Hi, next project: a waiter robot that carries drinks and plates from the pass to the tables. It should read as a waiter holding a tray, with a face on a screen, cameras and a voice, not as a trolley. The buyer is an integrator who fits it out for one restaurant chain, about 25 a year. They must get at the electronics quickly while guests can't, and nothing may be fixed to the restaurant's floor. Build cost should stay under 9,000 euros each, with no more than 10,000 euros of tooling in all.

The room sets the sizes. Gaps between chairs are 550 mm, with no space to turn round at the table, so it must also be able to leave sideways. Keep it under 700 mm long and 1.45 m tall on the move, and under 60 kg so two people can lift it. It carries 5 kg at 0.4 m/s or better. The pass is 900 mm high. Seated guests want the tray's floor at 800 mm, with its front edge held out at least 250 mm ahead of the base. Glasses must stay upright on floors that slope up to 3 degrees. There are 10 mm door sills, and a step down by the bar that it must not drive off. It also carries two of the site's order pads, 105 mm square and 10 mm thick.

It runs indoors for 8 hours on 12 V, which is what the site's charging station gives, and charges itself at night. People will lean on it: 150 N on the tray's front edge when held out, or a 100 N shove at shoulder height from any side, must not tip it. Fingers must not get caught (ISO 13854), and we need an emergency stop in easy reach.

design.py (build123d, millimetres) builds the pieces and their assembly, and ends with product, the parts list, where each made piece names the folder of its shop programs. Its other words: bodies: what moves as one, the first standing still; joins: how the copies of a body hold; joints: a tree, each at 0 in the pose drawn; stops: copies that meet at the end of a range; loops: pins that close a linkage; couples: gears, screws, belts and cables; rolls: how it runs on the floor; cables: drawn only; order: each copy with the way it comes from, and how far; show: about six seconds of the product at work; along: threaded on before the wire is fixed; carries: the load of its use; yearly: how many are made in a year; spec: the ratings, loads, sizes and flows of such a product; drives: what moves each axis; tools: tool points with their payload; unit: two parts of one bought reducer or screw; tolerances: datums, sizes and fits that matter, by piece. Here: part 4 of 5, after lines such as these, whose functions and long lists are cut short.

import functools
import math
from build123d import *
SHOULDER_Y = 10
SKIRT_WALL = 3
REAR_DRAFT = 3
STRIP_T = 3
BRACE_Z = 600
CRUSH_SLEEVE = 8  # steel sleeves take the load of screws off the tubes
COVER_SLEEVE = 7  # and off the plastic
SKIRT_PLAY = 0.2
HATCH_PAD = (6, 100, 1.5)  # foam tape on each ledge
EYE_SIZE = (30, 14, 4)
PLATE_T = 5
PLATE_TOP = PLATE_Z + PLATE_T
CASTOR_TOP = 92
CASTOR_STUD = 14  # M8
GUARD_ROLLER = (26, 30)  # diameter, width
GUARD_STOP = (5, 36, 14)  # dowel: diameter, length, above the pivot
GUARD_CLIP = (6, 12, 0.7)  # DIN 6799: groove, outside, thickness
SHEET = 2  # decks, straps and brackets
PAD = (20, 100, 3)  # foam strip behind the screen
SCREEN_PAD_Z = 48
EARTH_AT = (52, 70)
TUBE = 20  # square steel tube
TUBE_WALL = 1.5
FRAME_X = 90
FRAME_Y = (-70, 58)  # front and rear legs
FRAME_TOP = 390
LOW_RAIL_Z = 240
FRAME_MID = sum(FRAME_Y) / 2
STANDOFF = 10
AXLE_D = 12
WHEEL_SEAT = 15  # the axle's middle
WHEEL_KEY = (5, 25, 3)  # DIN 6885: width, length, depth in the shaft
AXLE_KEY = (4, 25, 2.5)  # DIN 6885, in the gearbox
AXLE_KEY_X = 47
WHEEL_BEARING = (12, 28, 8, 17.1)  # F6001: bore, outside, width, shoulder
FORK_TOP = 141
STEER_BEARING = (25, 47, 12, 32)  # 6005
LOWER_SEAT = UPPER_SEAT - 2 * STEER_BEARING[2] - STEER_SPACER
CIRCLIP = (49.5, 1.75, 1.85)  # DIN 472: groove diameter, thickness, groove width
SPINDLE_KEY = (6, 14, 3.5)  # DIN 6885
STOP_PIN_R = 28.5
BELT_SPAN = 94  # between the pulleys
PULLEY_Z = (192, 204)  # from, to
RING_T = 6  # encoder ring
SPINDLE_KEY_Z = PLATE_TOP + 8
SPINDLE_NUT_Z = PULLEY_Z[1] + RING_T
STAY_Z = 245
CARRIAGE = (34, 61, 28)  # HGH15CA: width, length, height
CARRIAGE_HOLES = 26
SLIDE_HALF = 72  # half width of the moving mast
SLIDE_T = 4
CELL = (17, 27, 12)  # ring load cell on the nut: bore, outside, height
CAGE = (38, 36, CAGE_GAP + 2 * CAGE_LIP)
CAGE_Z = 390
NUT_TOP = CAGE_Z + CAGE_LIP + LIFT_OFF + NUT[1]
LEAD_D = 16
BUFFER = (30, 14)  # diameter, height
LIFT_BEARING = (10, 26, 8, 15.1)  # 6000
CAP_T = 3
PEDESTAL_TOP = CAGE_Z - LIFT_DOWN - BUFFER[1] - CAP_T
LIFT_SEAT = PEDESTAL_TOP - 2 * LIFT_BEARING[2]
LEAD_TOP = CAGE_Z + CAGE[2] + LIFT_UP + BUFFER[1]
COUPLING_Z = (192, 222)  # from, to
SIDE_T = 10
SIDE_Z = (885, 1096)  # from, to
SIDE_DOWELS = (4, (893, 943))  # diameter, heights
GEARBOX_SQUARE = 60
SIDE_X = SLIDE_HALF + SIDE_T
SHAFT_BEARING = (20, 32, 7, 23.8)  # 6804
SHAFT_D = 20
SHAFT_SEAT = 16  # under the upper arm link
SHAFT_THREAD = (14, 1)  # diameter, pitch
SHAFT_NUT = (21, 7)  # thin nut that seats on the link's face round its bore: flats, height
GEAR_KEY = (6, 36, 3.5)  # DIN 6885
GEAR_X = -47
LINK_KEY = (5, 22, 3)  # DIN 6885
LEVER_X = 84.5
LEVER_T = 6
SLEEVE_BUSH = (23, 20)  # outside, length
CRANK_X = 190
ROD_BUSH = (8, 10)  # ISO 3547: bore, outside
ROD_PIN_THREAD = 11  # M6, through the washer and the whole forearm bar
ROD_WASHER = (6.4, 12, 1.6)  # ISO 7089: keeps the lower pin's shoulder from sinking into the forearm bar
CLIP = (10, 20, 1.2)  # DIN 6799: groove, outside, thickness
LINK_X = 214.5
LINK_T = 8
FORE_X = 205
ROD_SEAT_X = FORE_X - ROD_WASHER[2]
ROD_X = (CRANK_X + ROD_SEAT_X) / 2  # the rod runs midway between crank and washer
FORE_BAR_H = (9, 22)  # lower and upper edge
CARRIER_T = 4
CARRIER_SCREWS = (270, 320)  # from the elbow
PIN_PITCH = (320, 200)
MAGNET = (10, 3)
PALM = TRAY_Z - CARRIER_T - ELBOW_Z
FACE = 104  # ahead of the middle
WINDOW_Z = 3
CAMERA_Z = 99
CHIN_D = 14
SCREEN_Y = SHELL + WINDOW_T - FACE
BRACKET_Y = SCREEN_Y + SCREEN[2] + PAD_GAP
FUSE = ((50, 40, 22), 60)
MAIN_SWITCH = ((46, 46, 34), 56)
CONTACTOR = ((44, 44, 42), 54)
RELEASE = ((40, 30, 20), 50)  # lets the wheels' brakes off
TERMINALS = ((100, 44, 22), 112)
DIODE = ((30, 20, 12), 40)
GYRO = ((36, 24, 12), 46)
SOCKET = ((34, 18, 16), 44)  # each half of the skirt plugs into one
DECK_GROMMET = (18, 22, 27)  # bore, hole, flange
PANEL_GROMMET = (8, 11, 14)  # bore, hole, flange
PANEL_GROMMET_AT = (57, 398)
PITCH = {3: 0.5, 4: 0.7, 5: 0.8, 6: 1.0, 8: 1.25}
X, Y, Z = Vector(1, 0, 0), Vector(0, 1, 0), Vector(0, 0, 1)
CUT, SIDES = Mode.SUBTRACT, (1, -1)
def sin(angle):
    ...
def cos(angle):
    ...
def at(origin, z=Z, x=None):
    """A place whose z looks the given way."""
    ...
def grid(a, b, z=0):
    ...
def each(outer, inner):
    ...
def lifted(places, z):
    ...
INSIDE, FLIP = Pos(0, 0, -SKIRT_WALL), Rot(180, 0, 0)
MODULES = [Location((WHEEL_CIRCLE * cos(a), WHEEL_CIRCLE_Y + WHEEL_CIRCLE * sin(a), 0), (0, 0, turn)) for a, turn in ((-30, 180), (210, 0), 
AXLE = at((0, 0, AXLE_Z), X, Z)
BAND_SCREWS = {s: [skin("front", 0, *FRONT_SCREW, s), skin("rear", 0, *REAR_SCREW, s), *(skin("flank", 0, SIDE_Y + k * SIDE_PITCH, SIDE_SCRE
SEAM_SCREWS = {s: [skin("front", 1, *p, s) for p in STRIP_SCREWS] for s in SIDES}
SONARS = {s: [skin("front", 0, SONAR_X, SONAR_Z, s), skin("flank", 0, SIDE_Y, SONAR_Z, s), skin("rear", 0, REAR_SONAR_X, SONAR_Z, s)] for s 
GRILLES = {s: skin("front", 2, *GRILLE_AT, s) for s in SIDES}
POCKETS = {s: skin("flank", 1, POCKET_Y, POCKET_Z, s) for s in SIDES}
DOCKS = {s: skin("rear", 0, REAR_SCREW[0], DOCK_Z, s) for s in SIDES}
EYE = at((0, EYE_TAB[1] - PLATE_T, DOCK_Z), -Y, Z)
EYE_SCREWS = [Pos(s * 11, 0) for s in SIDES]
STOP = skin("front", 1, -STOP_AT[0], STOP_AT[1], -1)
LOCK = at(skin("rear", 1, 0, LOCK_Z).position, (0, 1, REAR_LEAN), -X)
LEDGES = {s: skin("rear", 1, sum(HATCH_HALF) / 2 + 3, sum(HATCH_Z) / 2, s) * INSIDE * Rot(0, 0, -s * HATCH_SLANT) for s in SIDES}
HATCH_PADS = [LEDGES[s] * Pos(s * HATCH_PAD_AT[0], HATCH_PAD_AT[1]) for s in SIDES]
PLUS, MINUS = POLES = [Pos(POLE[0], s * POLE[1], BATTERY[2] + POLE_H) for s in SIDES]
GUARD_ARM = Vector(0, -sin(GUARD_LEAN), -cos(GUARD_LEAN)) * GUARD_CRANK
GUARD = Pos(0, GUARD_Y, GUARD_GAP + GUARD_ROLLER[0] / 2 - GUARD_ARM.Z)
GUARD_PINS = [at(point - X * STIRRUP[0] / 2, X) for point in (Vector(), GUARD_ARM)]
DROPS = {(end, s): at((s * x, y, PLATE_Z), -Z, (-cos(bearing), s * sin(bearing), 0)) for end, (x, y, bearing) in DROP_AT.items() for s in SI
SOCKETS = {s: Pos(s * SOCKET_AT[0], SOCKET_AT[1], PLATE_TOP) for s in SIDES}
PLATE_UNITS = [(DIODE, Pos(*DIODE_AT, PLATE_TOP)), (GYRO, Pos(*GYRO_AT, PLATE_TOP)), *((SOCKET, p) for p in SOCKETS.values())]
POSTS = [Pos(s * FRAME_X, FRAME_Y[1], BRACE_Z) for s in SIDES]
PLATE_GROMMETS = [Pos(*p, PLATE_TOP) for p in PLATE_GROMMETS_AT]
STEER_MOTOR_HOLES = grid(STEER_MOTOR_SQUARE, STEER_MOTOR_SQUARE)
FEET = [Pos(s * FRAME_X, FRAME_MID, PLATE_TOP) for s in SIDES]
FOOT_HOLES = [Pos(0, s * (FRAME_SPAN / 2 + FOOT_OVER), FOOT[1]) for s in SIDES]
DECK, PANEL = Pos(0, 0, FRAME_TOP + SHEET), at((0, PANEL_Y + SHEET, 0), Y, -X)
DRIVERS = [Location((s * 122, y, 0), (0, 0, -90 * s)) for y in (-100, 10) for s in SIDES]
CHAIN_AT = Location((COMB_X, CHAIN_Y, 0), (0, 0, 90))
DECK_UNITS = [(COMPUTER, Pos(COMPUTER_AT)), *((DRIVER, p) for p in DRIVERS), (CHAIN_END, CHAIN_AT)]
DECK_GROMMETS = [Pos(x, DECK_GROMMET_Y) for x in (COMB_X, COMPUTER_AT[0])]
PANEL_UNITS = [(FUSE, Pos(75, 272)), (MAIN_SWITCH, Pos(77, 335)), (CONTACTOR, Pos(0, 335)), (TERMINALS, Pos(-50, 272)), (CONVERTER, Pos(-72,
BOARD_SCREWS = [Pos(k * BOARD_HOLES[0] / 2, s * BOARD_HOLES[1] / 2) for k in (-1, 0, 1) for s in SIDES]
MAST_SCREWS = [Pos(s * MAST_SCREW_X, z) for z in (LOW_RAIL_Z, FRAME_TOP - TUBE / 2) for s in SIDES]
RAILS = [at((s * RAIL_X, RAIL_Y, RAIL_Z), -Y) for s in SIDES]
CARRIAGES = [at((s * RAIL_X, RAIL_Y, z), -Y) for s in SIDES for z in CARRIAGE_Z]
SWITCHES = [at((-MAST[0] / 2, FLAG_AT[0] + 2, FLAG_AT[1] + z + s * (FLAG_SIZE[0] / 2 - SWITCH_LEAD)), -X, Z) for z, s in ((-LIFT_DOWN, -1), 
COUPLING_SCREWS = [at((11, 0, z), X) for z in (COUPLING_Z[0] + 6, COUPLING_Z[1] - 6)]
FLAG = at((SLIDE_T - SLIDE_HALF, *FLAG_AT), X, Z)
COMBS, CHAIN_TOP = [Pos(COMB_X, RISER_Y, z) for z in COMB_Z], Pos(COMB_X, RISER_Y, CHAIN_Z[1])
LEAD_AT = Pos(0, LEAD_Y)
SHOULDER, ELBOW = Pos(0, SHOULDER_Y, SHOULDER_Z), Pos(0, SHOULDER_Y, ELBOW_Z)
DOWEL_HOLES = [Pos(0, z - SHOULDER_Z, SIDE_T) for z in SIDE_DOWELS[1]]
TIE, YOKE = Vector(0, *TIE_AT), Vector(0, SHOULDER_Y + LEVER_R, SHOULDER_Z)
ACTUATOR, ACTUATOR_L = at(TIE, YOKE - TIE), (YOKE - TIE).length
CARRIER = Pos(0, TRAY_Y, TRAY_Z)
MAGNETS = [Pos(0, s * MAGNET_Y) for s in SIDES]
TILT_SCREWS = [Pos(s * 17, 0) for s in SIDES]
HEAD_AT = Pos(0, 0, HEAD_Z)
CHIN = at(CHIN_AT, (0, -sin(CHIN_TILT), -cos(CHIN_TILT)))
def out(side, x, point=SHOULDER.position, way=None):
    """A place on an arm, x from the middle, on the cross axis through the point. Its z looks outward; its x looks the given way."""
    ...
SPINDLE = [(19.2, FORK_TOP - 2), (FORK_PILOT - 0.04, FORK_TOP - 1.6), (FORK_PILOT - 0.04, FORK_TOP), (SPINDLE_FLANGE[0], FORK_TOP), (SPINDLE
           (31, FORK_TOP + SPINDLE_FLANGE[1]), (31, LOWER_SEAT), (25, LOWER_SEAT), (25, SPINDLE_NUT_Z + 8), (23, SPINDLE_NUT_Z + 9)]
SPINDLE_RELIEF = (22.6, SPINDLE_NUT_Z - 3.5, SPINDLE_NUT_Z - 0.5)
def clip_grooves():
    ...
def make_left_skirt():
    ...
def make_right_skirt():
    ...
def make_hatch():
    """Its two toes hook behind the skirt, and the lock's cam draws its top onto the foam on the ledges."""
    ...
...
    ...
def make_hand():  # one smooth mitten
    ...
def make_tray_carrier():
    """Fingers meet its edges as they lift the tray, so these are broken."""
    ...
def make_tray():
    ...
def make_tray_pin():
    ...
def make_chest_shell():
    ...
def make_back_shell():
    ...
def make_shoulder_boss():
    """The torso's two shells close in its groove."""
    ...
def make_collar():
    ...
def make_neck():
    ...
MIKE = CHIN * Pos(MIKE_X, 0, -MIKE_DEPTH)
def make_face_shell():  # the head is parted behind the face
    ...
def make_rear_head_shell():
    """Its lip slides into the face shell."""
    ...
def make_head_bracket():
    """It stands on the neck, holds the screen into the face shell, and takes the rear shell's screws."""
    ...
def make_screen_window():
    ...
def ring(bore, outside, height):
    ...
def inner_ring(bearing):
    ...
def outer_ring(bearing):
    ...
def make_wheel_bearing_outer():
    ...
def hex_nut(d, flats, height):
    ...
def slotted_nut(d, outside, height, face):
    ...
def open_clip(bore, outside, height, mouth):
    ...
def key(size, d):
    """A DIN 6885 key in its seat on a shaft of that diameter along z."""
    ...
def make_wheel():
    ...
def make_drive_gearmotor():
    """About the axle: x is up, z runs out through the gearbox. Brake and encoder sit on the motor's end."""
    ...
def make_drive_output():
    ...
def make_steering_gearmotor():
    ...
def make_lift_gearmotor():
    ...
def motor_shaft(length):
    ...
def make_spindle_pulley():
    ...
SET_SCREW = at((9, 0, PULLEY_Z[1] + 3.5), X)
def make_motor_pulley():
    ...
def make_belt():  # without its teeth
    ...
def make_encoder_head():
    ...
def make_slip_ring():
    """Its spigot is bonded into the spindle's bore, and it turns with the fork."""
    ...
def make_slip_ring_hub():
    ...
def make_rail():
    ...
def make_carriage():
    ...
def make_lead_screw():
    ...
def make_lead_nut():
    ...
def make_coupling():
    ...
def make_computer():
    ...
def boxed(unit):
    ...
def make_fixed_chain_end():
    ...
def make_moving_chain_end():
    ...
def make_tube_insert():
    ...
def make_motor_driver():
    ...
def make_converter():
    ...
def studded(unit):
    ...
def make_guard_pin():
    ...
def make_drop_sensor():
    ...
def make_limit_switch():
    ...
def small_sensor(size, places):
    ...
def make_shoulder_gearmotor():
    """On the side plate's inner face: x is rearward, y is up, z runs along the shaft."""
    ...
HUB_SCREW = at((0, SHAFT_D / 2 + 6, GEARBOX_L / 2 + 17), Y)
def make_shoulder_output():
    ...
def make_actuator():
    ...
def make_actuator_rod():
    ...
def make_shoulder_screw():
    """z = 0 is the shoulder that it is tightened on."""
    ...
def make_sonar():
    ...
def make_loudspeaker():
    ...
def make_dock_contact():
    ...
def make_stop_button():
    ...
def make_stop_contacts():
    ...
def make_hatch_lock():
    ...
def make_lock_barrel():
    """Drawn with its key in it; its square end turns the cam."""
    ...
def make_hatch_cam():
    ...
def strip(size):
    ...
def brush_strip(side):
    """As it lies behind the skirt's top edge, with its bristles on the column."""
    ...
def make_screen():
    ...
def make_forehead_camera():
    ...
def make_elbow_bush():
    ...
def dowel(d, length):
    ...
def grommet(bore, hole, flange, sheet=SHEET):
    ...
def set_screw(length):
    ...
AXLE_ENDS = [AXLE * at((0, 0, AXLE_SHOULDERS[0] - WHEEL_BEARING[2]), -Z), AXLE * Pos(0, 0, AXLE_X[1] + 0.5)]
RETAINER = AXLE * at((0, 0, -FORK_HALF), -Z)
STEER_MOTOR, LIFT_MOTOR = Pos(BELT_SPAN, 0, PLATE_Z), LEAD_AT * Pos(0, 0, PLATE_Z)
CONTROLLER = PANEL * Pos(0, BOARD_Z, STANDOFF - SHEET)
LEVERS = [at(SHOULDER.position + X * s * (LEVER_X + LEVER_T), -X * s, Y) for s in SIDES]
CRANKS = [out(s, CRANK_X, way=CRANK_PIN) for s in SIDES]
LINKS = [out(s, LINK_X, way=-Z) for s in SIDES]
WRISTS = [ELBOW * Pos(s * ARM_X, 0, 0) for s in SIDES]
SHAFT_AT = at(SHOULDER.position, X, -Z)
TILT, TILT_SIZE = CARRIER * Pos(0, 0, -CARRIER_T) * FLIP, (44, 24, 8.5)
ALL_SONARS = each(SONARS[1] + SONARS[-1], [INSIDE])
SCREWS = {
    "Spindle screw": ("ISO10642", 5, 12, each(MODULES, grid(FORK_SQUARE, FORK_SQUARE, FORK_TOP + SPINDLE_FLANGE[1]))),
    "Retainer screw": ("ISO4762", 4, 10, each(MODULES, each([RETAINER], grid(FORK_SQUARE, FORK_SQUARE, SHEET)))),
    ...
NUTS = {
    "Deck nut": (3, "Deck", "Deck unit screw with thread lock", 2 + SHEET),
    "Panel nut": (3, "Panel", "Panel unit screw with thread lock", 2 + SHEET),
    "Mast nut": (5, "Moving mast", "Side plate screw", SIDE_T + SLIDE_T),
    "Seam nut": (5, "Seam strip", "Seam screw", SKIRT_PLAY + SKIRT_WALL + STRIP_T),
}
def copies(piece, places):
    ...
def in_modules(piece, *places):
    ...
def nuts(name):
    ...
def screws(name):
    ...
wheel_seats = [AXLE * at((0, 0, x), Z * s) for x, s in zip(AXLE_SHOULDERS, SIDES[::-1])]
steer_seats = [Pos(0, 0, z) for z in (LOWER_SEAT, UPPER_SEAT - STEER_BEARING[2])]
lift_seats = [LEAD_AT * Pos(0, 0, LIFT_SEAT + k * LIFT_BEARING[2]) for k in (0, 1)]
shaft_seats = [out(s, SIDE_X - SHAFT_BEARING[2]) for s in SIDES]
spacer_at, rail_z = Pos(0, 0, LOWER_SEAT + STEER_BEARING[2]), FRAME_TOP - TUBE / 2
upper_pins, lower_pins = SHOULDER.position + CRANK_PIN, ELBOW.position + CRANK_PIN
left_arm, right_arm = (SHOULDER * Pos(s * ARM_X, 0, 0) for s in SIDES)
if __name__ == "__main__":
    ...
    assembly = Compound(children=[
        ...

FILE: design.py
        GUARD * at((-GUARD_STOP[1] / 2, 0, GUARD_STOP[2]), X) * dowel(*GUARD_STOP[:2]),  # Guard dowel-1
        GUARD * make_guard_stirrup(),  # Guard stirrup-1
        GUARD * at(GUARD_ARM - X * GUARD_ROLLER[1] / 2, X) * make_guard_roller(),  # Guard roller-1
        *copies(make_guard_pin(), each([GUARD], GUARD_PINS)),  # Guard pin
        *copies(open_clip(*GUARD_CLIP, 5.2), each([GUARD], lifted(GUARD_PINS, GUARD_GROOVE[1]))),  # Guard clip
        *copies(make_drop_sensor(), DROPS.values()),  # Drop sensor
        PLATE_UNITS[1][1] * boxed(GYRO),  # Heading sensor-1
        PLATE_UNITS[0][1] * boxed(DIODE),  # Charge diode-1
        *copies(boxed(SOCKET), SOCKETS.values()),  # Skirt socket
        *copies(grommet(*DECK_GROMMET, PLATE_T), PLATE_GROMMETS),  # Plate grommet
        *copies(strip(PAD), [HEAD_AT * at((0, BRACKET_Y, WINDOW_Z + s * SCREEN_PAD_Z), Y, Z) for s in SIDES]),  # Foam pad
        Pos(*EARTH_AT, PLATE_TOP) * ring(5.3, 15, 1.2),  # Earth washer-1
        *copies(make_frame_foot(), FEET),  # Frame foot
        *copies(ring(5.3, 10, 1), each(FEET, FOOT_HOLES)),  # Foot washer
        *copies(make_frame_leg(), [Pos(s * FRAME_X, FRAME_Y[0], FRAME_TOP - LEG_L / 2) for s in SIDES]),  # Frame leg
        *copies(make_frame_post(), lifted(POSTS, -POST_L / 2)),  # Frame post
        *copies(make_tube_insert(), POSTS),  # Tube insert
        Pos(0, 0, BRACE_Z) * make_skirt_brace(),  # Skirt brace-1
        *copies(make_frame_cross_tube(), [at((0, y, z), X, -Z) for y, z in ((FRAME_Y[0], rail_z), (FRAME_Y[1], rail_z), (FRAME_Y[1], LOW_RAIL_Z))]),  # Frame cross tube
        *copies(make_frame_side_tube(), [at((s * FRAME_X, FRAME_MID, rail_z), Y, Z) for s in SIDES]),  # Frame side tube
        DECK * make_deck(),  # Deck-1
        *copies(ring(5.3, CRUSH_SLEEVE, TUBE - TUBE_WALL), each([PANEL], lifted(MAST_SCREWS, TUBE_WALL - TUBE - SHEET))),  # Tube sleeve
        PANEL * make_panel(),  # Panel-1
        *copies(grommet(*DECK_GROMMET), each([DECK], DECK_GROMMETS)),  # Deck grommet
        PANEL * Pos(*PANEL_GROMMET_AT) * grommet(*PANEL_GROMMET),  # Panel grommet-1
        *copies(ring(3, 4.2, STANDOFF), each([CONTROLLER], lifted(BOARD_SCREWS, -STANDOFF))),  # Standoff
        CONTROLLER * make_controller_board(),  # Controller board-1
        DECK * DECK_UNITS[0][1] * make_computer(),  # Computer-1
        *copies(make_motor_driver(), each([DECK], DRIVERS)),  # Motor driver
        DECK * CHAIN_AT * make_fixed_chain_end(),  # Fixed chain end-1
        PANEL * PANEL_UNITS[0][1] * studded(FUSE),  # Fuse holder-1
        PANEL * PANEL_UNITS[1][1] * studded(MAIN_SWITCH),  # Main switch-1
        PANEL * PANEL_UNITS[2][1] * studded(CONTACTOR),  # Contactor-1
        PANEL * PANEL_UNITS[3][1] * studded(TERMINALS),  # Fuse block-1
        PANEL * PANEL_UNITS[4][1] * make_converter(),  # Converter-1
        PANEL * PANEL_UNITS[5][1] * studded(RELEASE),  # Brake release switch-1
        *copies(make_dock_contact(), each(DOCKS.values(), [INSIDE])),  # Dock contact
        EYE * small_sensor(EYE_SIZE, EYE_SCREWS),  # Dock sensor-1

        *in_modules(make_wheel(), AXLE),  # Wheel
        *in_modules(make_axle(), AXLE),  # Axle
        *in_modules(key(WHEEL_KEY, WHEEL_SEAT), AXLE),  # Wheel key
        *in_modules(key(AXLE_KEY, AXLE_D), AXLE * Pos(0, 0, AXLE_KEY_X)),  # Axle key
        *in_modules(inner_ring(WHEEL_BEARING), *wheel_seats),  # Wheel bearing inner
        *in_modules(make_wheel_bearing_outer(), *wheel_seats),  # Wheel bearing outer
        *in_modules(ring(5.3, 15, 1.2), *AXLE_ENDS),  # Axle washer
        *in_modules(make_fork()),  # Fork
        *in_modules(make_bearing_retainer(), RETAINER),  # Bearing retainer
        *in_modules(make_drive_gearmotor(), AXLE),  # Drive gearmotor
        *in_modules(make_drive_output(), AXLE),  # Drive output
        *in_modules(make_spindle()),  # Spindle
        *in_modules(ring(2.4, 4, 10), Pos(0, STOP_PIN_R, FORK_TOP)),  # Stop pin
        *in_modules(make_steering_housing()),  # Steering housing
        *in_modules(inner_ring(STEER_BEARING), *steer_seats),  # Steering bearing inner
        *in_modules(outer_ring(STEER_BEARING), *steer_seats),  # Steering bearing outer
        *in_modules(make_inner_spacer(), spacer_at),  # Inner spacer
        *in_modules(make_outer_spacer(), spacer_at),  # Outer spacer
        *in_modules(open_clip(41, *CIRCLIP[:2], 12), Pos(0, 0, LOWER_SEAT - CIRCLIP[1])),  # Circlip
        *in_modules(key(SPINDLE_KEY, STEER_BEARING[0]), Pos(0, 0, SPINDLE_KEY_Z)),  # Spindle key
        *in_modules(make_spindle_pulley()),  # Spindle pulley
        *in_modules(ring(25.02, 50, RING_T), Pos(0, 0, PULLEY_Z[1])),  # Encoder ring
        *in_modules(slotted_nut(25, 38, 7, 32), Pos(0, 0, SPINDLE_NUT_Z)),  # Spindle nut
        *in_modules(make_encoder_head()),  # Encoder head
        *in_modules(make_slip_ring()),  # Slip ring
        *in_modules(make_slip_ring_hub()),  # Slip ring hub
        *in_modules(make_slip_ring_stay()),  # Slip ring stay
        *in_modules(grommet(*PANEL_GROMMET), Pos(0, 0, STAY_Z)),  # Stay grommet
        *in_modules(make_steering_gearmotor(), STEER_MOTOR),  # Steering gearmotor
        *in_modules(motor_shaft(27), STEER_MOTOR),  # Steering motor shaft
        *in_modules(make_motor_pulley(), Pos(BELT_SPAN, 0)),  # Motor pulley
        *in_modules(set_screw(6), Pos(BELT_SPAN, 0) * SET_SCREW),  # Set screw
        *in_modules(make_belt(), Pos(0, 0, sum(PULLEY_Z) / 2)),  # Steering belt

        MAST_AT * make_fixed_mast(),  # Fixed mast-1
        *copies(make_rail(), RAILS),  # Rail
        *copies(make_carriage(), CARRIAGES),  # Carriage
        *copies(make_limit_switch(), SWITCHES),  # Limit switch
        LIFT_MOTOR * make_lift_gearmotor(),  # Lift gearmotor-1
        LIFT_MOTOR * motor_shaft(22),  # Lift motor shaft-1
        LEAD_AT * make_coupling(),  # Coupling-1
        *copies(set_screw(8), each([LEAD_AT], COUPLING_SCREWS)),  # Coupling set screw
        LEAD_AT * make_screw_pedestal(),  # Screw pedestal-1
        *copies(inner_ring(LIFT_BEARING), lift_seats),  # Screw bearing inner
        *copies(outer_ring(LIFT_BEARING), lift_seats),  # Screw bearing outer
        LEAD_AT * Pos(0, 0, PEDESTAL_TOP) * make_bearing_cap(),  # Bearing cap-1
        LEAD_AT * at((0, 0, LIFT_SEAT), -Z) * slotted_nut(10, 18, 6, 14.5),  # Screw lock nut-1
        LEAD_AT * make_lead_screw(),  # Lead screw-1
        LEAD_AT * make_lead_nut(),  # Lead nut-1
        LEAD_AT * Pos(0, 0, NUT_TOP) * ring(*CELL),  # Load cell-1
        LEAD_AT * Pos(0, 0, CAGE_Z + CAGE[2] / 2) * make_nut_cage(),  # Nut cage-1
        LEAD_AT * Pos(0, 0, PEDESTAL_TOP + CAP_T) * ring(LEAD_D + 1, *BUFFER),  # Lower buffer-1
        LEAD_AT * Pos(0, 0, LEAD_TOP - BUFFER[1]) * ring(LEAD_D - 0.5, *BUFFER),  # Upper buffer-1
        LEAD_AT * Pos(0, 0, LEAD_TOP) * ring(5.3, BUFFER[0], 3),  # Buffer washer-1
        Location() * make_moving_mast(),  # Moving mast-1
        FLAG * make_limit_flag(),  # Limit flag-1
        *copies(make_cable_comb(), COMBS),  # Cable comb
        CHAIN_TOP * make_moving_chain_end(),  # Moving chain end-1
        Location() * make_waist_cover(),  # Waist cover-1

        *copies(make_side_plate(), [out(s, SLIDE_HALF) for s in SIDES]),  # Side plate
        *copies(dowel(SIDE_DOWELS[0], SIDE_T + SLIDE_T), [out(s, SLIDE_HALF) * p * FLIP for s in SIDES for p in DOWEL_HOLES]),  # Side plate dowel
        Pos(0, SHOULDER_Y, SIDE_Z[1]) * make_top_plate(),  # Top plate-1
        *copies(inner_ring(SHAFT_BEARING), shaft_seats),  # Shaft bearing inner
        *copies(outer_ring(SHAFT_BEARING), shaft_seats),  # Shaft bearing outer
        out(1, -SLIDE_HALF) * make_shoulder_gearmotor(),  # Shoulder gearmotor-1
        SHAFT_AT * Pos(0, 0, GEAR_X) * make_shoulder_output(),  # Shoulder output-1
        SHAFT_AT * Pos(0, 0, GEAR_X) * HUB_SCREW * set_screw(6),  # Hub set screw-1
        SHAFT_AT * make_shoulder_shaft(),  # Shoulder shaft-1
        SHAFT_AT * Pos(0, 0, GEAR_X) * key(GEAR_KEY, SHAFT_D),  # Shaft key-1
        *copies(key(LINK_KEY, SHAFT_SEAT), [SHAFT_AT * Pos(0, 0, s * LINK_KEY_X) for s in SIDES]),  # Link key
        *copies(ring(20.1, 23.6, 2), [out(s, SIDE_X) for s in SIDES]),  # Thrust washer
        *copies(make_level_sleeve(), [out(s, LEVER_X + LEVER_T, way=Y) for s in SIDES]),  # Level sleeve
        *copies(ring(SHAFT_D + 0.06, *SLEEVE_BUSH), [out(s, x) for s in SIDES for x in (LEVER_X + LEVER_T, CRANK_X - SLEEVE_BUSH[1])]),  # Sleeve bush
        *copies(make_level_lever(), LEVERS),  # Level lever
        *copies(make_level_crank(), CRANKS),  # Level crank
        at(YOKE, X) * make_yoke_bar(),  # Yoke bar-1
        at(TIE, X) * make_tie_bar(),  # Tie bar-1
        *copies(open_clip(*CLIP, 8.4), [at(bar, X, -Y) * Pos(0, 0, groove[1]) for bar in (YOKE, TIE) for groove in clip_grooves()]),  # Bar clip
        ACTUATOR * make_actuator(),  # Level actuator-1
        ACTUATOR * make_actuator_rod(),  # Actuator rod-1
        *copies(make_shaft_spacer(), [out(s, 0) for s in SIDES]),  # Shaft spacer
        *copies(make_upper_arm_link(), LINKS),  # Upper arm link
        *copies(hex_nut(SHAFT_THREAD[0], *SHAFT_NUT), [out(s, LINK_X + LINK_T) for s in SIDES]),  # Shaft nut
        *copies(make_levelling_rod(), [out(s, ROD_X, upper_pins, -Z) for s in SIDES]),  # Levelling rod
        *copies(ring(*ROD_BUSH, LEVER_T), [out(s, ROD_X, p) for s in SIDES for p in (upper_pins, lower_pins)]),  # Rod bush
        *copies(make_shoulder_screw(), [out(s, CRANK_X + LEVER_T, upper_pins) for s in SIDES] + [out(s, ROD_SEAT_X, lower_pins) * FLIP for s in SIDES]),  # Rod pin
        *copies(ring(*ROD_WASHER), [out(s, ROD_SEAT_X, lower_pins) for s in SIDES]),  # Rod washer
        *copies(make_forearm_bar(), each(WRISTS, [at((0, 0, 0), -X, -Y)])),  # Forearm bar

        *copies(make_elbow_bush(), [out(s, FORE_X, ELBOW.position) for s in SIDES]),  # Elbow bush
        *copies(make_elbow_pin(), [out(s, 0, ELBOW.position) for s in SIDES]),  # Elbow pin
        *copies(hex_nut(10, 16, 5), [out(s, LINK_X + LINK_T, ELBOW.position) for s in SIDES]),  # Elbow nut
        left_arm * make_left_outer_arm_cover(),  # Left outer arm cover-1
        left_arm * make_left_inner_arm_cover(),  # Left inner arm cover-1
        right_arm * make_right_outer_arm_cover(),  # Right outer arm cover-1
        right_arm * make_right_inner_arm_cover(),  # Right inner arm cover-1
        *copies(make_elbow_shutter(), WRISTS),  # Elbow shutter
        *copies(make_forearm_cover(), WRISTS),  # Forearm cover
        *copies(make_hand(), WRISTS),  # Hand
        *copies(ring(4.3, COVER_SLEEVE, PALM - FORE_BAR_H[1]), each(WRISTS, [Pos(0, -f, FORE_BAR_H[1]) for f in CARRIER_SCREWS])),  # Hand sleeve
        CARRIER * make_tray_carrier(),  # Tray carrier-1
        TILT * small_sensor(TILT_SIZE, TILT_SCREWS),  # Tilt sensor-1
        CARRIER * make_tray(),  # Tray-1
        *copies(make_tray_pin(), each([CARRIER], grid(*PIN_PITCH))),  # Tray pin
        *copies(ring(0, *MAGNET), each([CARRIER], lifted(MAGNETS, -CARRIER_T))),  # Tray magnet
        *copies(ring(0, MAGNET[0] - 1, CARRIER_T - MAGNET[1]), each([CARRIER], lifted(MAGNETS, MAGNET[1] - CARRIER_T))),  # Tray keeper

        Location() * make_chest_shell(),  # Chest shell-1
        Location() * make_back_shell(),  # Back shell-1
        *copies(make_shoulder_boss(), [out(s, 0) for s in SIDES]),  # Shoulder boss
        Pos(0, SHOULDER_Y) * make_collar(),  # Collar-1
        Pos(0, SHOULDER_Y) * make_neck(),  # Neck-1
        HEAD_AT * make_head_bracket(),  # Head bracket-1
        HEAD_AT * make_face_shell(),  # Face shell-1
        HEAD_AT * make_rear_head_shell(),  # Rear head shell-1
        HEAD_AT * at((0, SCREEN_Y, WINDOW_Z), -Y) * make_screen_window(),  # Screen window-1
        HEAD_AT * at((0, SCREEN_Y, WINDOW_Z), -Y) * make_screen(),  # Screen-1
        HEAD_AT * at((0, -FACE, CAMERA_Z), -Y) * make_forehead_camera(),  # Forehead camera-1
        HEAD_AT * CHIN * Pos(0, 0, -18) * dowel(CHIN_D, 18),  # Chin camera-1
        HEAD_AT * MIKE * ring(0, 9.8, 5),  # Microphone-1

        Location() * make_left_skirt(),  # Left skirt-1
        Location() * make_right_skirt(),  # Right skirt-1
        Location() * make_seam_strip(),  # Seam strip-1
        Location() * make_front_lap(),  # Front lap-1
        Location() * make_rear_lap(),  # Rear lap-1
        *copies(ring(5.2, COVER_SLEEVE, SKIRT_WALL + SKIRT_PLAY), each([p for s in SIDES for p in BAND_SCREWS[s] + SEAM_SCREWS[s]], [INSIDE])),  # Skirt sleeve
        Location() * brush_strip(1),  # Left brush strip-1
        Location() * brush_strip(-1),  # Right brush strip-1
        Location() * make_hatch(),  # Hatch-1
        *copies(make_hatch_ledge(), LEDGES.values()),  # Hatch ledge
        *copies(strip(HATCH_PAD), each(HATCH_PADS, [FLIP])),  # Hatch pad
        LOCK * make_hatch_lock(),  # Hatch lock-1
        LOCK * make_lock_barrel(),  # Lock barrel-1
        LOCK * Pos(0, 0, -9) * hex_nut(19, 23, 3),  # Hatch lock nut-1
        LOCK * make_hatch_cam(),  # Hatch cam-1
        *copies(make_menu_pocket(), each(POCKETS.values(), [INSIDE])),  # Menu pocket
        *copies(make_pocket_lid(), each(POCKETS.values(), [INSIDE])),  # Pocket lid
        *copies(make_sonar_holder(), ALL_SONARS),  # Sonar holder
        *copies(make_sonar(), ALL_SONARS),  # Ultrasonic sensor
        *copies(make_loudspeaker(), each(GRILLES.values(), [INSIDE])),  # Loudspeaker
        STOP * make_stop_button(),  # Emergency stop button-1
        STOP * make_stop_contacts(),  # Stop contact block-1

        *nuts("Deck nut"),  # Deck nut
        *nuts("Panel nut"),  # Panel nut
        *nuts("Mast nut"),  # Mast nut
        *nuts("Seam nut"),  # Seam nut
        *screws("Spindle screw"),  # Spindle screw
        *screws("Retainer screw"),  # Retainer screw
        *screws("Gearbox screw"),  # Gearbox screw
        *screws("Axle screw with thread lock"),  # Axle screw with thread lock
        *screws("Housing screw"),  # Housing screw
        *screws("Steering motor screw"),  # Steering motor screw
        *screws("Encoder head screw"),  # Encoder head screw
        *screws("Castor screw"),  # Castor screw
        *screws("Guard screw"),  # Guard screw
        *screws("Drop sensor screw"),  # Drop sensor screw
        *screws("Plate unit screw"),  # Plate unit screw
        *screws("Brace screw"),  # Brace screw
        *screws("Cradle screw"),  # Cradle screw
        *screws("Strap screw"),  # Strap screw
        *screws("Pole screw"),  # Pole screw
        *screws("Minus screw"),  # Minus screw
        *screws("Earth screw"),  # Earth screw
        *screws("Comb screw"),  # Comb screw
        *screws("Foot screw"),  # Foot screw
        *screws("Mast screw"),  # Mast screw
        *screws("Deck screw"),  # Deck screw
        *screws("Deck unit screw with thread lock"),  # Deck unit screw with thread lock
        *screws("Panel unit screw with thread lock"),  # Panel unit screw with thread lock
        *screws("Board screw"),  # Board screw
        *screws("Dock screw"),  # Dock screw
        *screws("Dock sensor screw"),  # Dock sensor screw
        *screws("Rail screw"),  # Rail screw
        *screws("Carriage screw"),  # Carriage screw
        *screws("Nut screw"),  # Nut screw
        *screws("Switch screw"),  # Switch screw
        *screws("Flag screw"),  # Flag screw
        *screws("Lift motor screw"),  # Lift motor screw
        *screws("Pedestal screw"),  # Pedestal screw
        *screws("Bearing cap screw"),  # Bearing cap screw
        *screws("Buffer screw"),  # Buffer screw
        *screws("Waist screw"),  # Waist screw
        *screws("Torso screw"),  # Torso screw
        *screws("Side plate screw"),  # Side plate screw
        *screws("Shoulder gearmotor screw"),  # Shoulder gearmotor screw
        *screws("Yoke screw"),  # Yoke screw
        *screws("Tie screw"),  # Tie screw
        *screws("Top plate screw"),  # Top plate screw
        *screws("Lever screw"),  # Lever screw
        *screws("Crank screw"),  # Crank screw
        *screws("Link screw"),  # Link screw
        *screws("Shutter screw"),  # Shutter screw
        *screws("Arm cap screw"),  # Arm cap screw
        *screws("Forearm screw"),  # Forearm screw
        *screws("Carrier screw"),  # Carrier screw
        *screws("Tilt sensor screw"),  # Tilt sensor screw
        *screws("Neck screw"),  # Neck screw
        *screws("Screen screw"),  # Screen screw
        *screws("Camera screw"),  # Camera screw
        *screws("Nape screw"),  # Nape screw
        *screws("Skirt screw"),  # Skirt screw
        *screws("Seam screw"),  # Seam screw
        *screws("Sonar screw"),  # Sonar screw
        *screws("Cam screw"),  # Cam screw
    ])


# ---- The product
WHITE, PAINT = "#f4f4f2 plastic", "#f4f4f2 paint"
MADE = {
    ("ABS", WHITE): ["Left skirt", "Right skirt", "Waist cover", "Hatch ledge", "Tray pin"],
    ("HIPS", WHITE): ["Tray"],
    ("PA12", PAINT): ["Hatch", "Menu pocket", "Pocket lid", "Chest shell", "Back shell", "Shoulder boss", "Collar", "Face shell", "Rear head shell", "Forearm cover", "Hand",
                      "Left outer arm cover", "Left inner arm cover", "Right outer arm cover", "Right inner arm cover"],
    ("PA12", WHITE): ["Sonar holder", "Cable comb", "Front lap", "Rear lap", "Elbow shutter"],
    ("aluminium 5052-H32", "aluminium"): ["Base plate", "Battery cradle", "Battery strap", "Deck", "Panel", "Moving mast", "Seam strip", "Head bracket", "Tray carrier", "Top plate", "Bearing cap", "Bearing retainer",
                                          "Skirt brace", "Slip ring stay"],
    ("aluminium 6061-T6", "aluminium"): ["Fork", "Steering housing", "Inner spacer", "Outer spacer", "Screw pedestal", "Side plate", "Level sleeve", "Forearm bar",
                                         "Fixed mast", "Nut cage", "Castor leg", "Guard post"],
    ("aluminium 6061-T6", "black paint"): ["Neck"],
    ("aluminium 7075-T6", "aluminium"): ["Spindle"],
    ("mild steel S235", "dark grey paint"): ["Frame foot", "Frame leg", "Frame post", "Frame cross tube", "Frame side tube"],
    ("structural steel S355", "zinc steel"): ["Upper arm link", "Level lever", "Level crank", "Levelling rod", "Limit flag"],
    ("mild steel S235", "zinc steel"): ["Guard stirrup"],
    ("steel C45", "blackened steel"): ["Axle", "Shoulder shaft"],
    ("alloy steel 42CrMo4", "blackened steel"): ["Yoke bar", "Tie bar", "Elbow pin"],  # from bar that is sold hardened and tempered
    ("acetal (POM)", WHITE): ["Shaft spacer", "Guard roller"],
    ("acrylic", "clear"): ["Screen window"],
    ("FR4", "green plastic"): ["Controller board"],
}
# A wheel's motor gives 0.06 N m at 3040 rpm, and its gear 2 N m at the axle. The lift's gives 0.127 N m at 3000 rpm and its gear 1 N m, of which the screw takes 0.76 at 500 N
DRIVE_MOTOR = ("hypoid-geared DC motor 12 V, 30 W input, 40:1, gear 85 % efficient both ways, 76 rpm, hollow shaft 12, "
               "with spring-applied brake 0.03 N m 12 V 2 W, quadrature encoder and suppression capacitors")
STEER_GEARMOTOR = "geared DC motor 12 V 10 W, 67:1, with quadrature encoder and suppression capacitors"
LIFT_GEARMOTOR = "geared DC motor 12 V 40 W, 10:1, 300 rpm, with spring-applied brake 0.1 N m 12 V 3 W, quadrature encoder and suppression capacitors"
WORM_GEARMOTOR = "self-locking worm-geared DC motor 12 V 30 W, 1000:1, 50 N m at stall, 35 N m rated, hollow shaft 20, with absolute encoder and suppression capacitors"
LEVEL_ACTUATOR = "self-locking linear screw actuator 12 V 12 W, 1000 N at 4 mm/s, 2500 N static, 10 mm stroke, with potentiometer"
STOP_BUTTON = "emergency stop button 22 mm, 40 mm mushroom, twist to release, with normally closed contact 24 V 3 A"
CAM_LOCK, BRUSH = "quarter-turn cam lock 19 mm with key", "self-adhesive brush strip 6 wide, white, cut to length"
CASTOR = "spring-loaded ball castor, 38 mm acetal ball, 10 mm travel at 50 to 65 N, stud M8"
SLIP_RINGS = "capsule slip ring 22 mm, two ways of 10 A and six of 2 A"
FLANGED_BEARING = "flanged ball bearing F6001-2RS, 12 x 28 x 8"
LEAD_SET, GUIDE = "lead screw Tr16x4 with machined end and square bronze nut", "profile rail guide size 15, 470 long, with two HGH15CA carriages"


def thread(places, d, length, male=False, pitch=None):
    """Threads that start at the places and run against their z."""
    return [{"male": male, "d": d, "pitch": pitch or PITCH[d], "from": list(p.position), "to": list((p * Pos(0, 0, -length)).position)} for p in places]


def bought(name, finish, grams, material="steel", **more):
    return {"bought": name, "finish": finish, "grams": grams, "material": material, **more}


PIECES = {name: {"folder": name.lower().replace(" ", "_"), "material": material, "finish": finish} for (material, finish), names in MADE.items() for name in names}
PIECES["Spindle"]["threads"] = thread([Pos(0, 0, SPINDLE[-1][1])], 25, SPINDLE[-1][1] - SPINDLE_RELIEF[2], True, 1.5)
PIECES |= {name: {"bought": f"TAPPING {d}x{length}" if standard == "TAPPING" else f"{standard} M{d}x{length}"} for name, (standard, d, length, _) in SCREWS.items()}
PIECES |= {name: {"bought": f"CLINCH M{size}"} for name, (size, *_) in NUTS.items()}
for name in ("Skirt screw", "Seam screw", "Arm cap screw", "Nape screw"):
    PIECES[name]["finish"] = PAINT
for name, number in (("Steering", 6005), ("Screw", 6000), ("Shaft", 6804)):
    PIECES |= {f"{name} bearing {part}": {"bought": f"BEARING {number}"} for part in ("inner", "outer")}
PIECES |= {
    "Battery": bought("sealed lead-acid AGM battery 12 V 20 Ah, 181 x 77 x 167", "dark grey plastic", 5900, "ABS", threads=thread(POLES, 5, 9)),
    "Pole fuse": bought("insulated battery terminal fuse 32 V 30 A", "red plastic", 25, "PA6"),
    "Battery pad": bought("self-adhesive EPDM foam strip 20 x 100 x 12", "black rubber", 3, "foam"),
    "Castor": bought(CASTOR, "aluminium", 230, "aluminium", threads=thread([Pos(0, 0, CASTOR_TOP + CASTOR_STUD)], 8, CASTOR_STUD, True)),
    "Castor ball": bought(CASTOR, "black plastic", 90, "acetal"),
    "Guard dowel": {"bought": f"ISO2338 {GUARD_STOP[0]}x{GUARD_STOP[1]}"},
    "Guard pin": bought("clevis pin 8 x 40 with head, grooved for a clip DIN 6799 6", "zinc steel", 17),
    "Guard clip": {"bought": f"DIN6799 {GUARD_CLIP[0]}"},
    "Drop sensor": bought("infrared triangulating distance switch 5 V 20 mA, 3 degree beam, 50 to 300 mm, open collector, with angled head", "black plastic", 10, "ABS"),
    "Heading sensor": bought("gyro and accelerometer module 5 V, USB", "black plastic", 15, "ABS"),
    "Tube insert": bought("ribbed insert for square tube 20 x 1.5, with steel thread M6", "black plastic", 9, "PA6", threads=thread([Pos()], 6, 20)),
    "Charge diode": bought("blocking diode module 45 V 15 A, Schottky, on an insulated base", "black plastic", 20, "PA6"),
    "Skirt socket": bought("keyed plug and socket, 12 ways of 3 A, latching", "grey plastic", 18, "PA6"),
    "Fixed chain end": bought("energy chain 38 x 12.5, bend radius 38, 300 long, with its fixed end bracket", "black plastic", 70, "PA6"),
    "Moving chain end": bought("moving end bracket with strain relief, for an energy chain 38 x 12.5", "black plastic", 10, "PA6"),
    "Slip ring": bought(SLIP_RINGS, "black plastic", 22, "PA6"),
    "Slip ring hub": bought(SLIP_RINGS, "black plastic", 6, "PA6"),
    "Wheel bearing inner": bought(FLANGED_BEARING, "steel", 7),
    "Wheel bearing outer": bought(FLANGED_BEARING, "steel", 16),
    "Side plate dowel": {"bought": f"ISO2338 {SIDE_DOWELS[0]}x{SIDE_T + SLIDE_T}"},
    "Tray magnet": {"bought": f"MAGNET {MAGNET[0]}x{MAGNET[1]}"},
    "Tray keeper": bought("self-adhesive magnetic stainless disc 9 x 1", "steel", 0.5, "stainless steel 430"),
    "Hatch pad": bought("self-adhesive EPDM foam tape 6 x 1.5, cut to 100", "black rubber", 0.2, "foam"),
    "Foot washer": {"bought": "ISO7089 M5"},
    "Standoff": {"bought": f"STANDOFF M3x{STANDOFF}"},
    "Computer": bought("fanless PC 12 V 10 W, 2 GB, 32 GB, with RS-232, Wi-Fi and audio amplifier", "black paint", 350, "aluminium"),
    "Motor driver": bought("two-channel DC motor driver 12 V 2 x 15 A, with ramps, current limits, brake outputs, brake release input, encoder inputs and serial bus", "blue plastic", 70, "aluminium"),
    "Fuse holder": bought("covered three-way holder with fuses 32 V: MIDI 40 A and 15 A, blade 3 A", "black plastic", 75, "PA6"),
    "Brake release switch": bought("guarded toggle switch 12 V 10 A in a surface box, one make and one break contact", "yellow plastic", 35, "PA6"),
    "Main switch": bought("battery main switch 12 V 100 A", "red plastic", 90, "PA6"),
    "Contactor": bought("DC contactor 12 V 60 A, coil 12 V 2 W", "black plastic", 110, "PA6"),
    "Fuse block": bought("split-bus blade fuse block 12 V 60 A with negative bus, fuses 4 x 20 A, 5 A and 3 A", "grey plastic", 150, "PA6"),
    "Converter": bought("buck-boost converter 9-18 V to 12 V 36 W", "aluminium", 90, "aluminium"),
    "Dock contact": bought("sprung charging contact 15 V 10 A in its insulator", "black plastic", 20, "PA6"),
    "Dock sensor": bought("infrared dock beacon receiver 5 V, USB", "black plastic", 8, "ABS"),
    "Wheel": bought("polyurethane drive wheel 125 x 32, hub 39 long, bore 15 with keyway", "dark grey rubber", 330, "PA6"),
    "Wheel key": bought("parallel key DIN 6885 A 5x5x25", "steel", 5),
    "Axle key": bought("parallel key DIN 6885 A 4x4x25", "steel", 3),
    "Spindle key": bought("parallel key DIN 6885 A 6x6x14", "steel", 4),
    "Shaft key": bought("parallel key DIN 6885 A 6x6x36", "steel", 10),
    "Link key": bought("parallel key DIN 6885 A 5x5x22", "steel", 4),
    "Axle washer": bought("large washer DIN 9021 5.3", "zinc steel", 1.5),
    "Earth washer": bought("large washer DIN 9021 5.3", "zinc steel", 1.5),
    "Tube sleeve": bought("spacer sleeve 5.3 x 8 x 18.5", "zinc steel", 4),
    "Skirt sleeve": bought("spacer sleeve 5.2 x 7 x 3.2", "zinc steel", 0.5),
    "Hand sleeve": bought("spacer sleeve 4.3 x 7 x 9", "zinc steel", 1.7),
    **{f"{hand} brush strip": bought(BRUSH, WHITE, 6, "felt") for hand in ("Left", "Right")},
    "Foam pad": bought("self-adhesive EPDM foam strip 20 x 100 x 3", "black rubber", 1, "foam"),
    "Buffer washer": bought("thick washer 5.3 x 30 x 3", "zinc steel", 16),
    "Drive gearmotor": bought(DRIVE_MOTOR, "grey paint", 640, "aluminium"),
    "Drive output": bought(DRIVE_MOTOR, "steel", 55),
    "Stop pin": bought("spring pin ISO 8752 4 x 10", "blackened steel", 0.6, "spring steel"),  # sold 0.4 oversize, and drawn as fitted
    "Circlip": bought("internal circlip DIN 472 47 x 1.75", "blackened steel", 7, "spring steel", flexible=True),
    "Spindle pulley": bought("toothed pulley HTD 5M, 48 teeth, bore 25 with keyway", "aluminium", 135, "aluminium"),
    "Motor pulley": bought("toothed pulley HTD 5M, 16 teeth, bore 8", "aluminium", 16, "aluminium", threads=thread([SET_SCREW], 4, 5)),
    "Set screw": {"bought": "ISO4026 M4x6"},
    "Hub set screw": {"bought": "ISO4026 M4x6"},
    "Coupling set screw": {"bought": "ISO4026 M4x8"},
    "Deck grommet": bought("rubber grommet 18 x 22 x 2", "black rubber", 2, "rubber"),
    "Plate grommet": bought("rubber grommet 18 x 22 x 5", "black rubber", 3, "rubber"),
    **{name: bought("rubber grommet 8 x 11 x 2", "black rubber", 0.6, "rubber") for name in ("Panel grommet", "Stay grommet")},
    "Steering belt": bought("toothed belt HTD 5M-355, 9 wide", "black rubber", 12, "rubber"),
    "Encoder ring": bought("magnet ring 25 x 50 of an absolute encoder", "dark grey paint", 30, "aluminium"),
    "Encoder head": bought("read head 5 V of an absolute magnetic ring encoder", "black plastic", 15, "PA6"),
    "Spindle nut": bought("self-locking bearing nut KM5, M25 x 1.5", "steel", 28, threads=thread([Pos(0, 0, 7)], 25, 7, pitch=1.5)),
    "Screw lock nut": bought("self-locking bearing nut M10 x 1", "steel", 7, threads=thread([Pos(0, 0, 6)], 10, 6, pitch=1)),
    "Steering gearmotor": bought(STEER_GEARMOTOR, "steel", 320, threads=thread(STEER_MOTOR_HOLES, 3, 8)),
    "Steering motor shaft": bought(STEER_GEARMOTOR, "steel", 14),
    "Lift gearmotor": bought(LIFT_GEARMOTOR, "steel", 720),
    "Lift motor shaft": bought(LIFT_GEARMOTOR, "steel", 12),
    "Rail": bought(GUIDE, "steel", 680),
    "Carriage": bought(GUIDE, "steel", 180, threads=thread(grid(CARRIAGE_HOLES, CARRIAGE_HOLES, CARRIAGE[2]), 4, 6)),
    "Limit switch": bought("inductive proximity sensor 5-24 V, normally closed, 5 mm range", "yellow plastic", 15, "PA6"),
    "Coupling": bought("beam coupling 25 x 30, bores 8 and 8, 3 N m", "aluminium", 32, "aluminium", threads=thread(lifted(COUPLING_SCREWS, 1.5), 4, 8.5)),
    "Lead screw": bought(LEAD_SET, "steel", 485, threads=thread([Pos(0, 0, LEAD_TOP)], 5, 14) + thread([Pos(0, 0, LIFT_SEAT + 1)], 10, LIFT_SEAT - COUPLING_Z[1] - 1, True, 1)),
    "Lead nut": bought(LEAD_SET, "bronze", 115, "bronze"),
    "Load cell": bought("ring load cell 17 x 27 x 12, 1 kN, with a 5 V amplifier in its lead", "steel", 35, "stainless steel 304"),
    "Lower buffer": bought("rubber buffer ring 17 x 30 x 14", "black rubber", 8, "rubber"),
    "Upper buffer": bought("rubber buffer ring 15.5 x 30 x 14", "black rubber", 8, "rubber"),
    "Shoulder gearmotor": bought(WORM_GEARMOTOR, "grey paint", 1150, "aluminium", threads=thread(each(grid(GEARBOX_SQUARE, GEARBOX_SQUARE), [FLIP]), 5, 12)),
    "Shoulder output": bought(WORM_GEARMOTOR, "steel", 200, threads=thread(lifted([HUB_SCREW], -1), 4, 5)),
    # The polymer bushes are sold about 0.1 oversize for H7 seats, and drawn as fitted
    "Thrust washer": bought("polymer thrust washer 20 x 24 x 2", "yellow plastic", 0.4, "acetal"),
    "Sleeve bush": bought("polymer plain bush 20 x 23 x 20", "yellow plastic", 3, "acetal"),
    "Elbow bush": bought("polymer flanged bush 14 x 16 x 9", "yellow plastic", 0.8, "acetal"),
    # The wrapped bush is sold oversize for an H7 seat, and drawn as fitted; it runs dry
    "Rod bush": bought("wrapped plain bush ISO 3547, 8 x 10 x 6, steel-backed bronze with PTFE lining, 250 MPa static", "steel", 1.3),
    "Bar clip": {"bought": "DIN6799 10"},
    "Level actuator": bought(LEVEL_ACTUATOR, "aluminium", 270, "aluminium"),
    "Actuator rod": bought(LEVEL_ACTUATOR, "steel", 45),
    "Shaft nut": {"bought": "ISO4035 M14x1"},
    "Elbow nut": {"bought": "ISO4035 M10x1"},
    "Rod pin": bought("shoulder screw 8 x 8, class 12.9, thread M6 x 11 with locking patch", "blackened steel", 11, threads=thread([Pos()], 6, ROD_PIN_THREAD, True)),  # tightened to 7 N m
    "Rod washer": {"bought": "ISO7089 M6"},  # hardened, 300 HV
    "Tilt sensor": bought("two-axis tilt sensor 5 V, analogue, with M5 socket", "black plastic", 20, "ABS"),
    "Screen": bought("7 inch LCD screen 12 V 4 W with HDMI board and USB hub", "black plastic", 260, "ABS"),
    "Forehead camera": bought("USB video camera module 5 V", "black plastic", 12, "ABS"),
    "Chin camera": bought("USB barrel camera 5 V, 14 mm", "black plastic", 6, "ABS"),
    "Microphone": bought("USB microphone 5 V, 9.7 mm capsule with its codec in the plug", "black plastic", 4, "aluminium"),
    "Hatch lock": bought(CAM_LOCK, "chrome", 22, "zinc", threads=thread([Pos()], 19, 17.5, True, 1)),
    "Lock barrel": bought(CAM_LOCK, "chrome", 20, "zinc", threads=thread([at((0, 0, -19.8), -Z)], 5, 11)),
    "Hatch lock nut": bought("panel nut M19 x 1", "zinc steel", 4, threads=thread([Pos(0, 0, 3)], 19, 3, pitch=1)),
    "Hatch cam": bought("cranked cam 38 mm for a cam lock", "zinc steel", 13),
    "Ultrasonic sensor": bought("ultrasonic range sensor 5 V, I2C with settable address, two 16 mm transducers", "black plastic", 9, "FR4"),
    "Loudspeaker": bought("loudspeaker 36 mm, 8 ohm 3 W, with adhesive foam gasket", "black plastic", 22, "ABS"),
    "Emergency stop button": bought(STOP_BUTTON, "#b3170f plastic", 25, "PA6", threads=thread([Pos()], 22, 16, True, 1)),
    "Stop contact block": bought(STOP_BUTTON, "black plastic", 30, "PA6", threads=thread([Pos(0, 0, -SKIRT_WALL - STRIP_T)], 22, 12, pitch=1)),
}


def nth(name, *numbers):
    return [f"{name}-{n}" for n in numbers]


def share(part, parts, *names):
    """One of so many equal shares of the copies of each name; screws and nuts are counted from their places, any other name alone has one copy a share, a pair gives the count."""
    counts = [(n, len(SCREWS[NUTS[n][2] if n in NUTS else n][3]) // parts if n in SCREWS or n in NUTS else 1) if isinstance(n, str) else n for n in names]
    return [f"{name}-{part * count + k + 1}" for name, count in counts for k in range(count)]


def every(*names):
    return share(0, 1, *names)


def put(names, way=None, travel=60, **more):
    return {"put": names, **({"from": [round(v, 4) for v in Vector(way).normalized()], "travel": travel} if way else {}), **more}


def driven(name, part=0, parts=1, room=15):
    """Steps that drive that share of the screws, each along its own axis."""
    steps = {}
    for copy in share(part, parts, name):
        way = Plane(SCREWS[name][3][int(copy.rpartition("-")[2]) - 1]).z_dir
        steps.setdefault(tuple(round(v, 3) for v in way), put([], way, SCREWS[name][2] + room))["put"].append(copy)
    return list(steps.values())


def clinched(name):
    """Steps that press the nuts into their sheet, each from behind."""
    steps, places = {}, SCREWS[NUTS[name][2]][3]
    for k, place in enumerate(places):
        steps.setdefault(tuple(round(v, 3) for v in normal(place)), put([], -normal(place), 10))["put"].append(f"{name}-{k + 1}")
    return list(steps.values())


def group(name, steps, way, travel, **more):
    return [{"group": name, "steps": steps}, put([f"@{name}"], way, travel, **more)]


def normal(place):
    return Plane(place).z_dir


CORNERS, HANDS = ("front left", "front right", "rear"), ("left", "right")


def module_order(m):
    def its(*names):
        return share(m, 3, *names)

    def bearing(name, k):
        return nth(f"{name} bearing inner", 2 * m + k) + nth(f"{name} bearing outer", 2 * m + k)

    along, corner = Plane(MODULES[m]).x_dir, CORNERS[m]
    fork = [put(its("Fork")), *group(f"{corner} spindle", [put(its("Spindle")), put(its("Stop pin"), Z, 90)], Z, 20), *driven("Spindle screw", m, 3), put(its("Wheel"), -Z, 110),
            *group(f"{corner} axle", [put(its("Axle")), put(its("Wheel key"), Z, 15)], along, 70),
            put(bearing("Wheel", 1), -along, 20), put(bearing("Wheel", 2), along, 55), put(its("Axle key"), Z, 90),
            put(its("Drive gearmotor", "Drive output"), along, 50), *driven("Gearbox screw", m, 3), put(its("Bearing retainer"), -along, 20), *driven("Retainer screw", m, 3),
            put(nth("Axle washer", 2 * m + 1), -along, 20), put(nth("Axle washer", 2 * m + 2), along, 20), *driven("Axle screw with thread lock", m, 3)]
    housing = [put(its("Steering housing")), put(bearing("Steering", 2), -Z, 50), put(its("Outer spacer", "Inner spacer"), -Z, 40), put(bearing("Steering", 1), -Z, 30), put(its("Circlip"), -Z, 15)]
    return [*group(f"{corner} module", [*fork, *group(f"{corner} housing", housing, Z, 90)], -Z, 220), *driven("Housing screw", m, 3),
            put(its("Spindle key"), along, 20), put(its("Spindle pulley"), Z, 50), put(its("Encoder ring"), Z, 30), put(its("Spindle nut"), Z, 30),
            put(its("Steering gearmotor", "Steering motor shaft"), -Z, 220), *driven("Steering motor screw", m, 3),
            put(its("Motor pulley"), Z, 40), put(its("Set screw"), along, 15), put(its("Steering belt"), in_place="wound")]  # the endless belt goes on with the small pulley


def slip_ring_order(m):
    stay = [put(share(m, 3, "Slip ring stay")), put(share(m, 3, "Stay grommet"), Z, 15)]
    return [put(share(m, 3, "Encoder head"), Z, 40), put(share(m, 3, "Slip ring", "Slip ring hub"), Z, 30), *group(f"{CORNERS[m]} stay", stay, Z, 30), *driven("Encoder head screw", m, 3)]


def sleeve_order(k):
    def its(*names):
        return share(k, 2, *names)

    away = X * SIDES[k]
    sleeve = [put(its("Level sleeve")), put(nth("Sleeve bush", 2 * k + 1), -away, 30), put(nth("Sleeve bush", 2 * k + 2), away, 30), put(its("Level lever"), -away, 20), *driven("Lever screw", k, 2)]
    return [put(its("Thrust washer"), away, 160), *group(f"{HANDS[k]} sleeve", sleeve, away, 160)]


def arm_order(k):
    def its(*names):
        return share(k, 2, *names)

    away, hand = X * SIDES[k], HANDS[k].capitalize()
    arm = [put(its("Forearm bar")), put(its("Elbow bush"), away, 20), put(its("Elbow pin"), -away, 40), put(its("Upper arm link"), away, 40), put(its("Elbow nut"), away, 20)]
    shut = [put(its("Forearm cover")), put(its("Elbow shutter"), Z, 40, turn={"at": list(ELBOW.position), "axis": [-1, 0, 0], "angle": 75})]
    cover = [*group(f"{HANDS[k]} forearm cover", shut, -Y, 370), *driven("Forearm screw", k, 2), *driven("Shutter screw", k, 2)]
    link = [put(its("Levelling rod")), put(its(("Rod bush", 2)), away, 15)]
    return [
        put(every(f"{hand} inner arm cover"), away, 70), put(its("Level crank"), away, 50), *driven("Crank screw", k, 2), put(its("Link key"), -Z, 8), put(its("Shaft spacer"), away, 45),
        *group(f"{HANDS[k]} arm", [*arm, put(its("Rod washer"), -away, 20), *group(f"{HANDS[k]} rod", link, -away, 20), put(nth("Rod pin", k + 3), -away, 25), *cover], away, 60),
        put(nth("Rod pin", k + 1), away, 40), put(its("Shaft nut"), away, 20), *driven("Link screw", k, 2), put(every(f"{hand} outer arm cover"), away, 40), *driven("Arm cap screw", k, 2),
        put(its("Hand"), -Y, 140), put(its(("Hand sleeve", 2)), Z, 20)]


def skirt_order(k):
    def its(*names):
        return share(k, 2, *names)

    side = SIDES[k]
    steps = [put(every(f"{HANDS[k].capitalize()} skirt")), put(its("Menu pocket"), -normal(POCKETS[side]), 60), put(its("Loudspeaker"), -normal(GRILLES[side]), 30)]
    steps += group(f"{HANDS[k]} ledge", [put(its("Hatch ledge")), put(its("Hatch pad"), normal(LEDGES[side]), 10)], -normal(LEDGES[side]), 30)
    steps += [put(every(f"{HANDS[k].capitalize()} brush strip"), -X * side, 110)]
    for j, place in enumerate(SONARS[side]):
        steps += [put(nth("Sonar holder", 3 * k + j + 1), -normal(place), 30), put(nth("Ultrasonic sensor", 3 * k + j + 1), -normal(place), 30)]
    steps += driven("Sonar screw", k, 2)
    steps += [put(nth("Skirt sleeve", 7 * k + j + 1), normal(place), 15) for j, place in enumerate(BAND_SCREWS[side] + SEAM_SCREWS[side])]
    if side > 0:
        steps += [put(every("Rear lap"), -normal(LOCK), 20)]
    else:
        steps += [*group("seam strip", [put(every("Seam strip")), *clinched("Seam nut")], -normal(STOP), 30), *driven("Seam screw", 1, 2), put(every("Front lap"), -normal(STOP), 20)]
        steps += [put(every("Emergency stop button"), normal(STOP), 30), put(every("Stop contact block"), -normal(STOP), 30)]
    return [*group(f"{HANDS[k]} half", steps, (side * cos(REAR_DRAFT), -sin(REAR_DRAFT) * (side < 0), 0), 330), *driven("Skirt screw", k, 2)]


FRAME = [put(nth("Frame post", 1)), put(nth("Frame cross tube", 2, 3), -X, 30), put(nth("Frame post", 2), -X, 30), put(every(("Frame side tube", 2)), -Y, 30), put(every(("Frame leg", 2)), -Y, 30),
         put(nth("Frame cross tube", 1), -Y, 40), put(every(("Frame foot", 2)), -Z, 30)]
MAST_STEPS = [put(every("Fixed mast")), put(every(("Rail", 2)), -Y, 30), *driven("Rail screw"), put(nth("Carriage", 1, 3), -Z, 200), put(nth("Carriage", 2, 4), Z, 260),
              put(every(("Limit switch", 2)), -X, 30), *driven("Switch screw")]
SCREW_STEPS = [put(every("Screw pedestal")), *(put(nth("Screw bearing inner", k) + nth("Screw bearing outer", k), Z, 30) for k in (1, 2)), put(every("Bearing cap"), Z, 20), *driven("Bearing cap screw"),
               put(every("Lower buffer"), Z, 20), put(every("Lead screw", "Lead nut"), Z, 80), put(every("Load cell"), Z, 210), put(every("Screw lock nut"), -Z, 70), put(every("Coupling"), -Z, 50),
               put(every("Upper buffer"), Z, 30), put(every("Buffer washer"), Z, 20), *driven("Buffer screw")]
GUARD_STEPS = [put(every("Guard post")), put(every("Guard dowel"), X, 45), put(every("Guard stirrup"), -Z, 40), put(every("Guard roller"), -Z, 30), put(every(("Guard pin", 2)), -X, 50),
               put(every(("Guard clip", 2)), -Y, 20)]
HEAD_STEPS = [put(every("Face shell")), put(every("Screen window"), Y, 100), put(every("Screen"), Y, 100), put(every("Forehead camera"), Y, 100), *driven("Camera screw"),
              put(every("Chin camera"), normal(CHIN), 30), put(every("Microphone"), -normal(CHIN), 100), put(every(("Foam pad", 2)), Y, 100), put(every("Head bracket"), Y, 80), *driven("Screen screw")]
HATCH_STEPS = [put(every("Hatch")), put(every("Hatch lock", "Lock barrel"), normal(LOCK), 30), put(every("Hatch lock nut"), -normal(LOCK), 25), put(every("Hatch cam"), -normal(LOCK), 20), *driven("Cam screw")]
ORDER = [
    put(every("Base plate")), *(put(nth("Dock contact", k + 1), -normal(DOCKS[s]), 25) for k, s in enumerate(SIDES)), *driven("Dock screw"),
    put(every("Dock sensor"), -Y, 25), *driven("Dock sensor screw"), put(every(("Plate grommet", len(PLATE_GROMMETS))), Z, 20),
    put(every(("Castor leg", 2)), -Z, 30), *driven("Castor screw"), *(put(share(k, 2, "Castor", "Castor ball"), -Z, 30) for k in (0, 1)),
    *group("tip guard", GUARD_STEPS, -Z, 60), *driven("Guard screw"), put(every(("Drop sensor", 4)), -Z, 30), *driven("Drop sensor screw"),
    put(every("Charge diode", "Heading sensor", ("Skirt socket", 2)), Z, 20), *driven("Plate unit screw"), put(every(("Battery cradle", 2)), -Z, 60),
    *driven("Cradle screw"), put(every("Earth washer"), Z, 20), *driven("Earth screw"), *(step for m in range(3) for step in module_order(m)),
    put(every("Lift gearmotor", "Lift motor shaft"), -Z, 220), *driven("Lift motor screw"), *group("lift screw", SCREW_STEPS, Z, 60), *driven("Pedestal screw", room=130), put(every(("Coupling set screw", 2)), X, 60), put(every("Nut cage"), -Y, 50),
    *group("frame", FRAME, Z, 420), put(every(("Foot washer", 4)), Z, 20), *driven("Foot screw"), put(every(("Tube sleeve", 4)), Y, 30), *group("mast", MAST_STEPS, Z, 420),
    *group("panel", [put(every("Panel")), put(every(("Standoff", 6)), -Y, 20), *clinched("Panel nut"), put(every("Panel grommet"), Y, 20)], Y, 200), *driven("Mast screw"),
    *(step for m in range(3) for step in slip_ring_order(m)),
    *group("moving mast", [put(every("Moving mast")), *clinched("Mast nut"), put(every("Limit flag"), X, 20), *driven("Flag screw"), put(every("Moving chain end", ("Cable comb", 3)), -Y, 20), *driven("Comb screw")], Z, 420), *driven("Carriage screw"), *driven("Nut screw"),
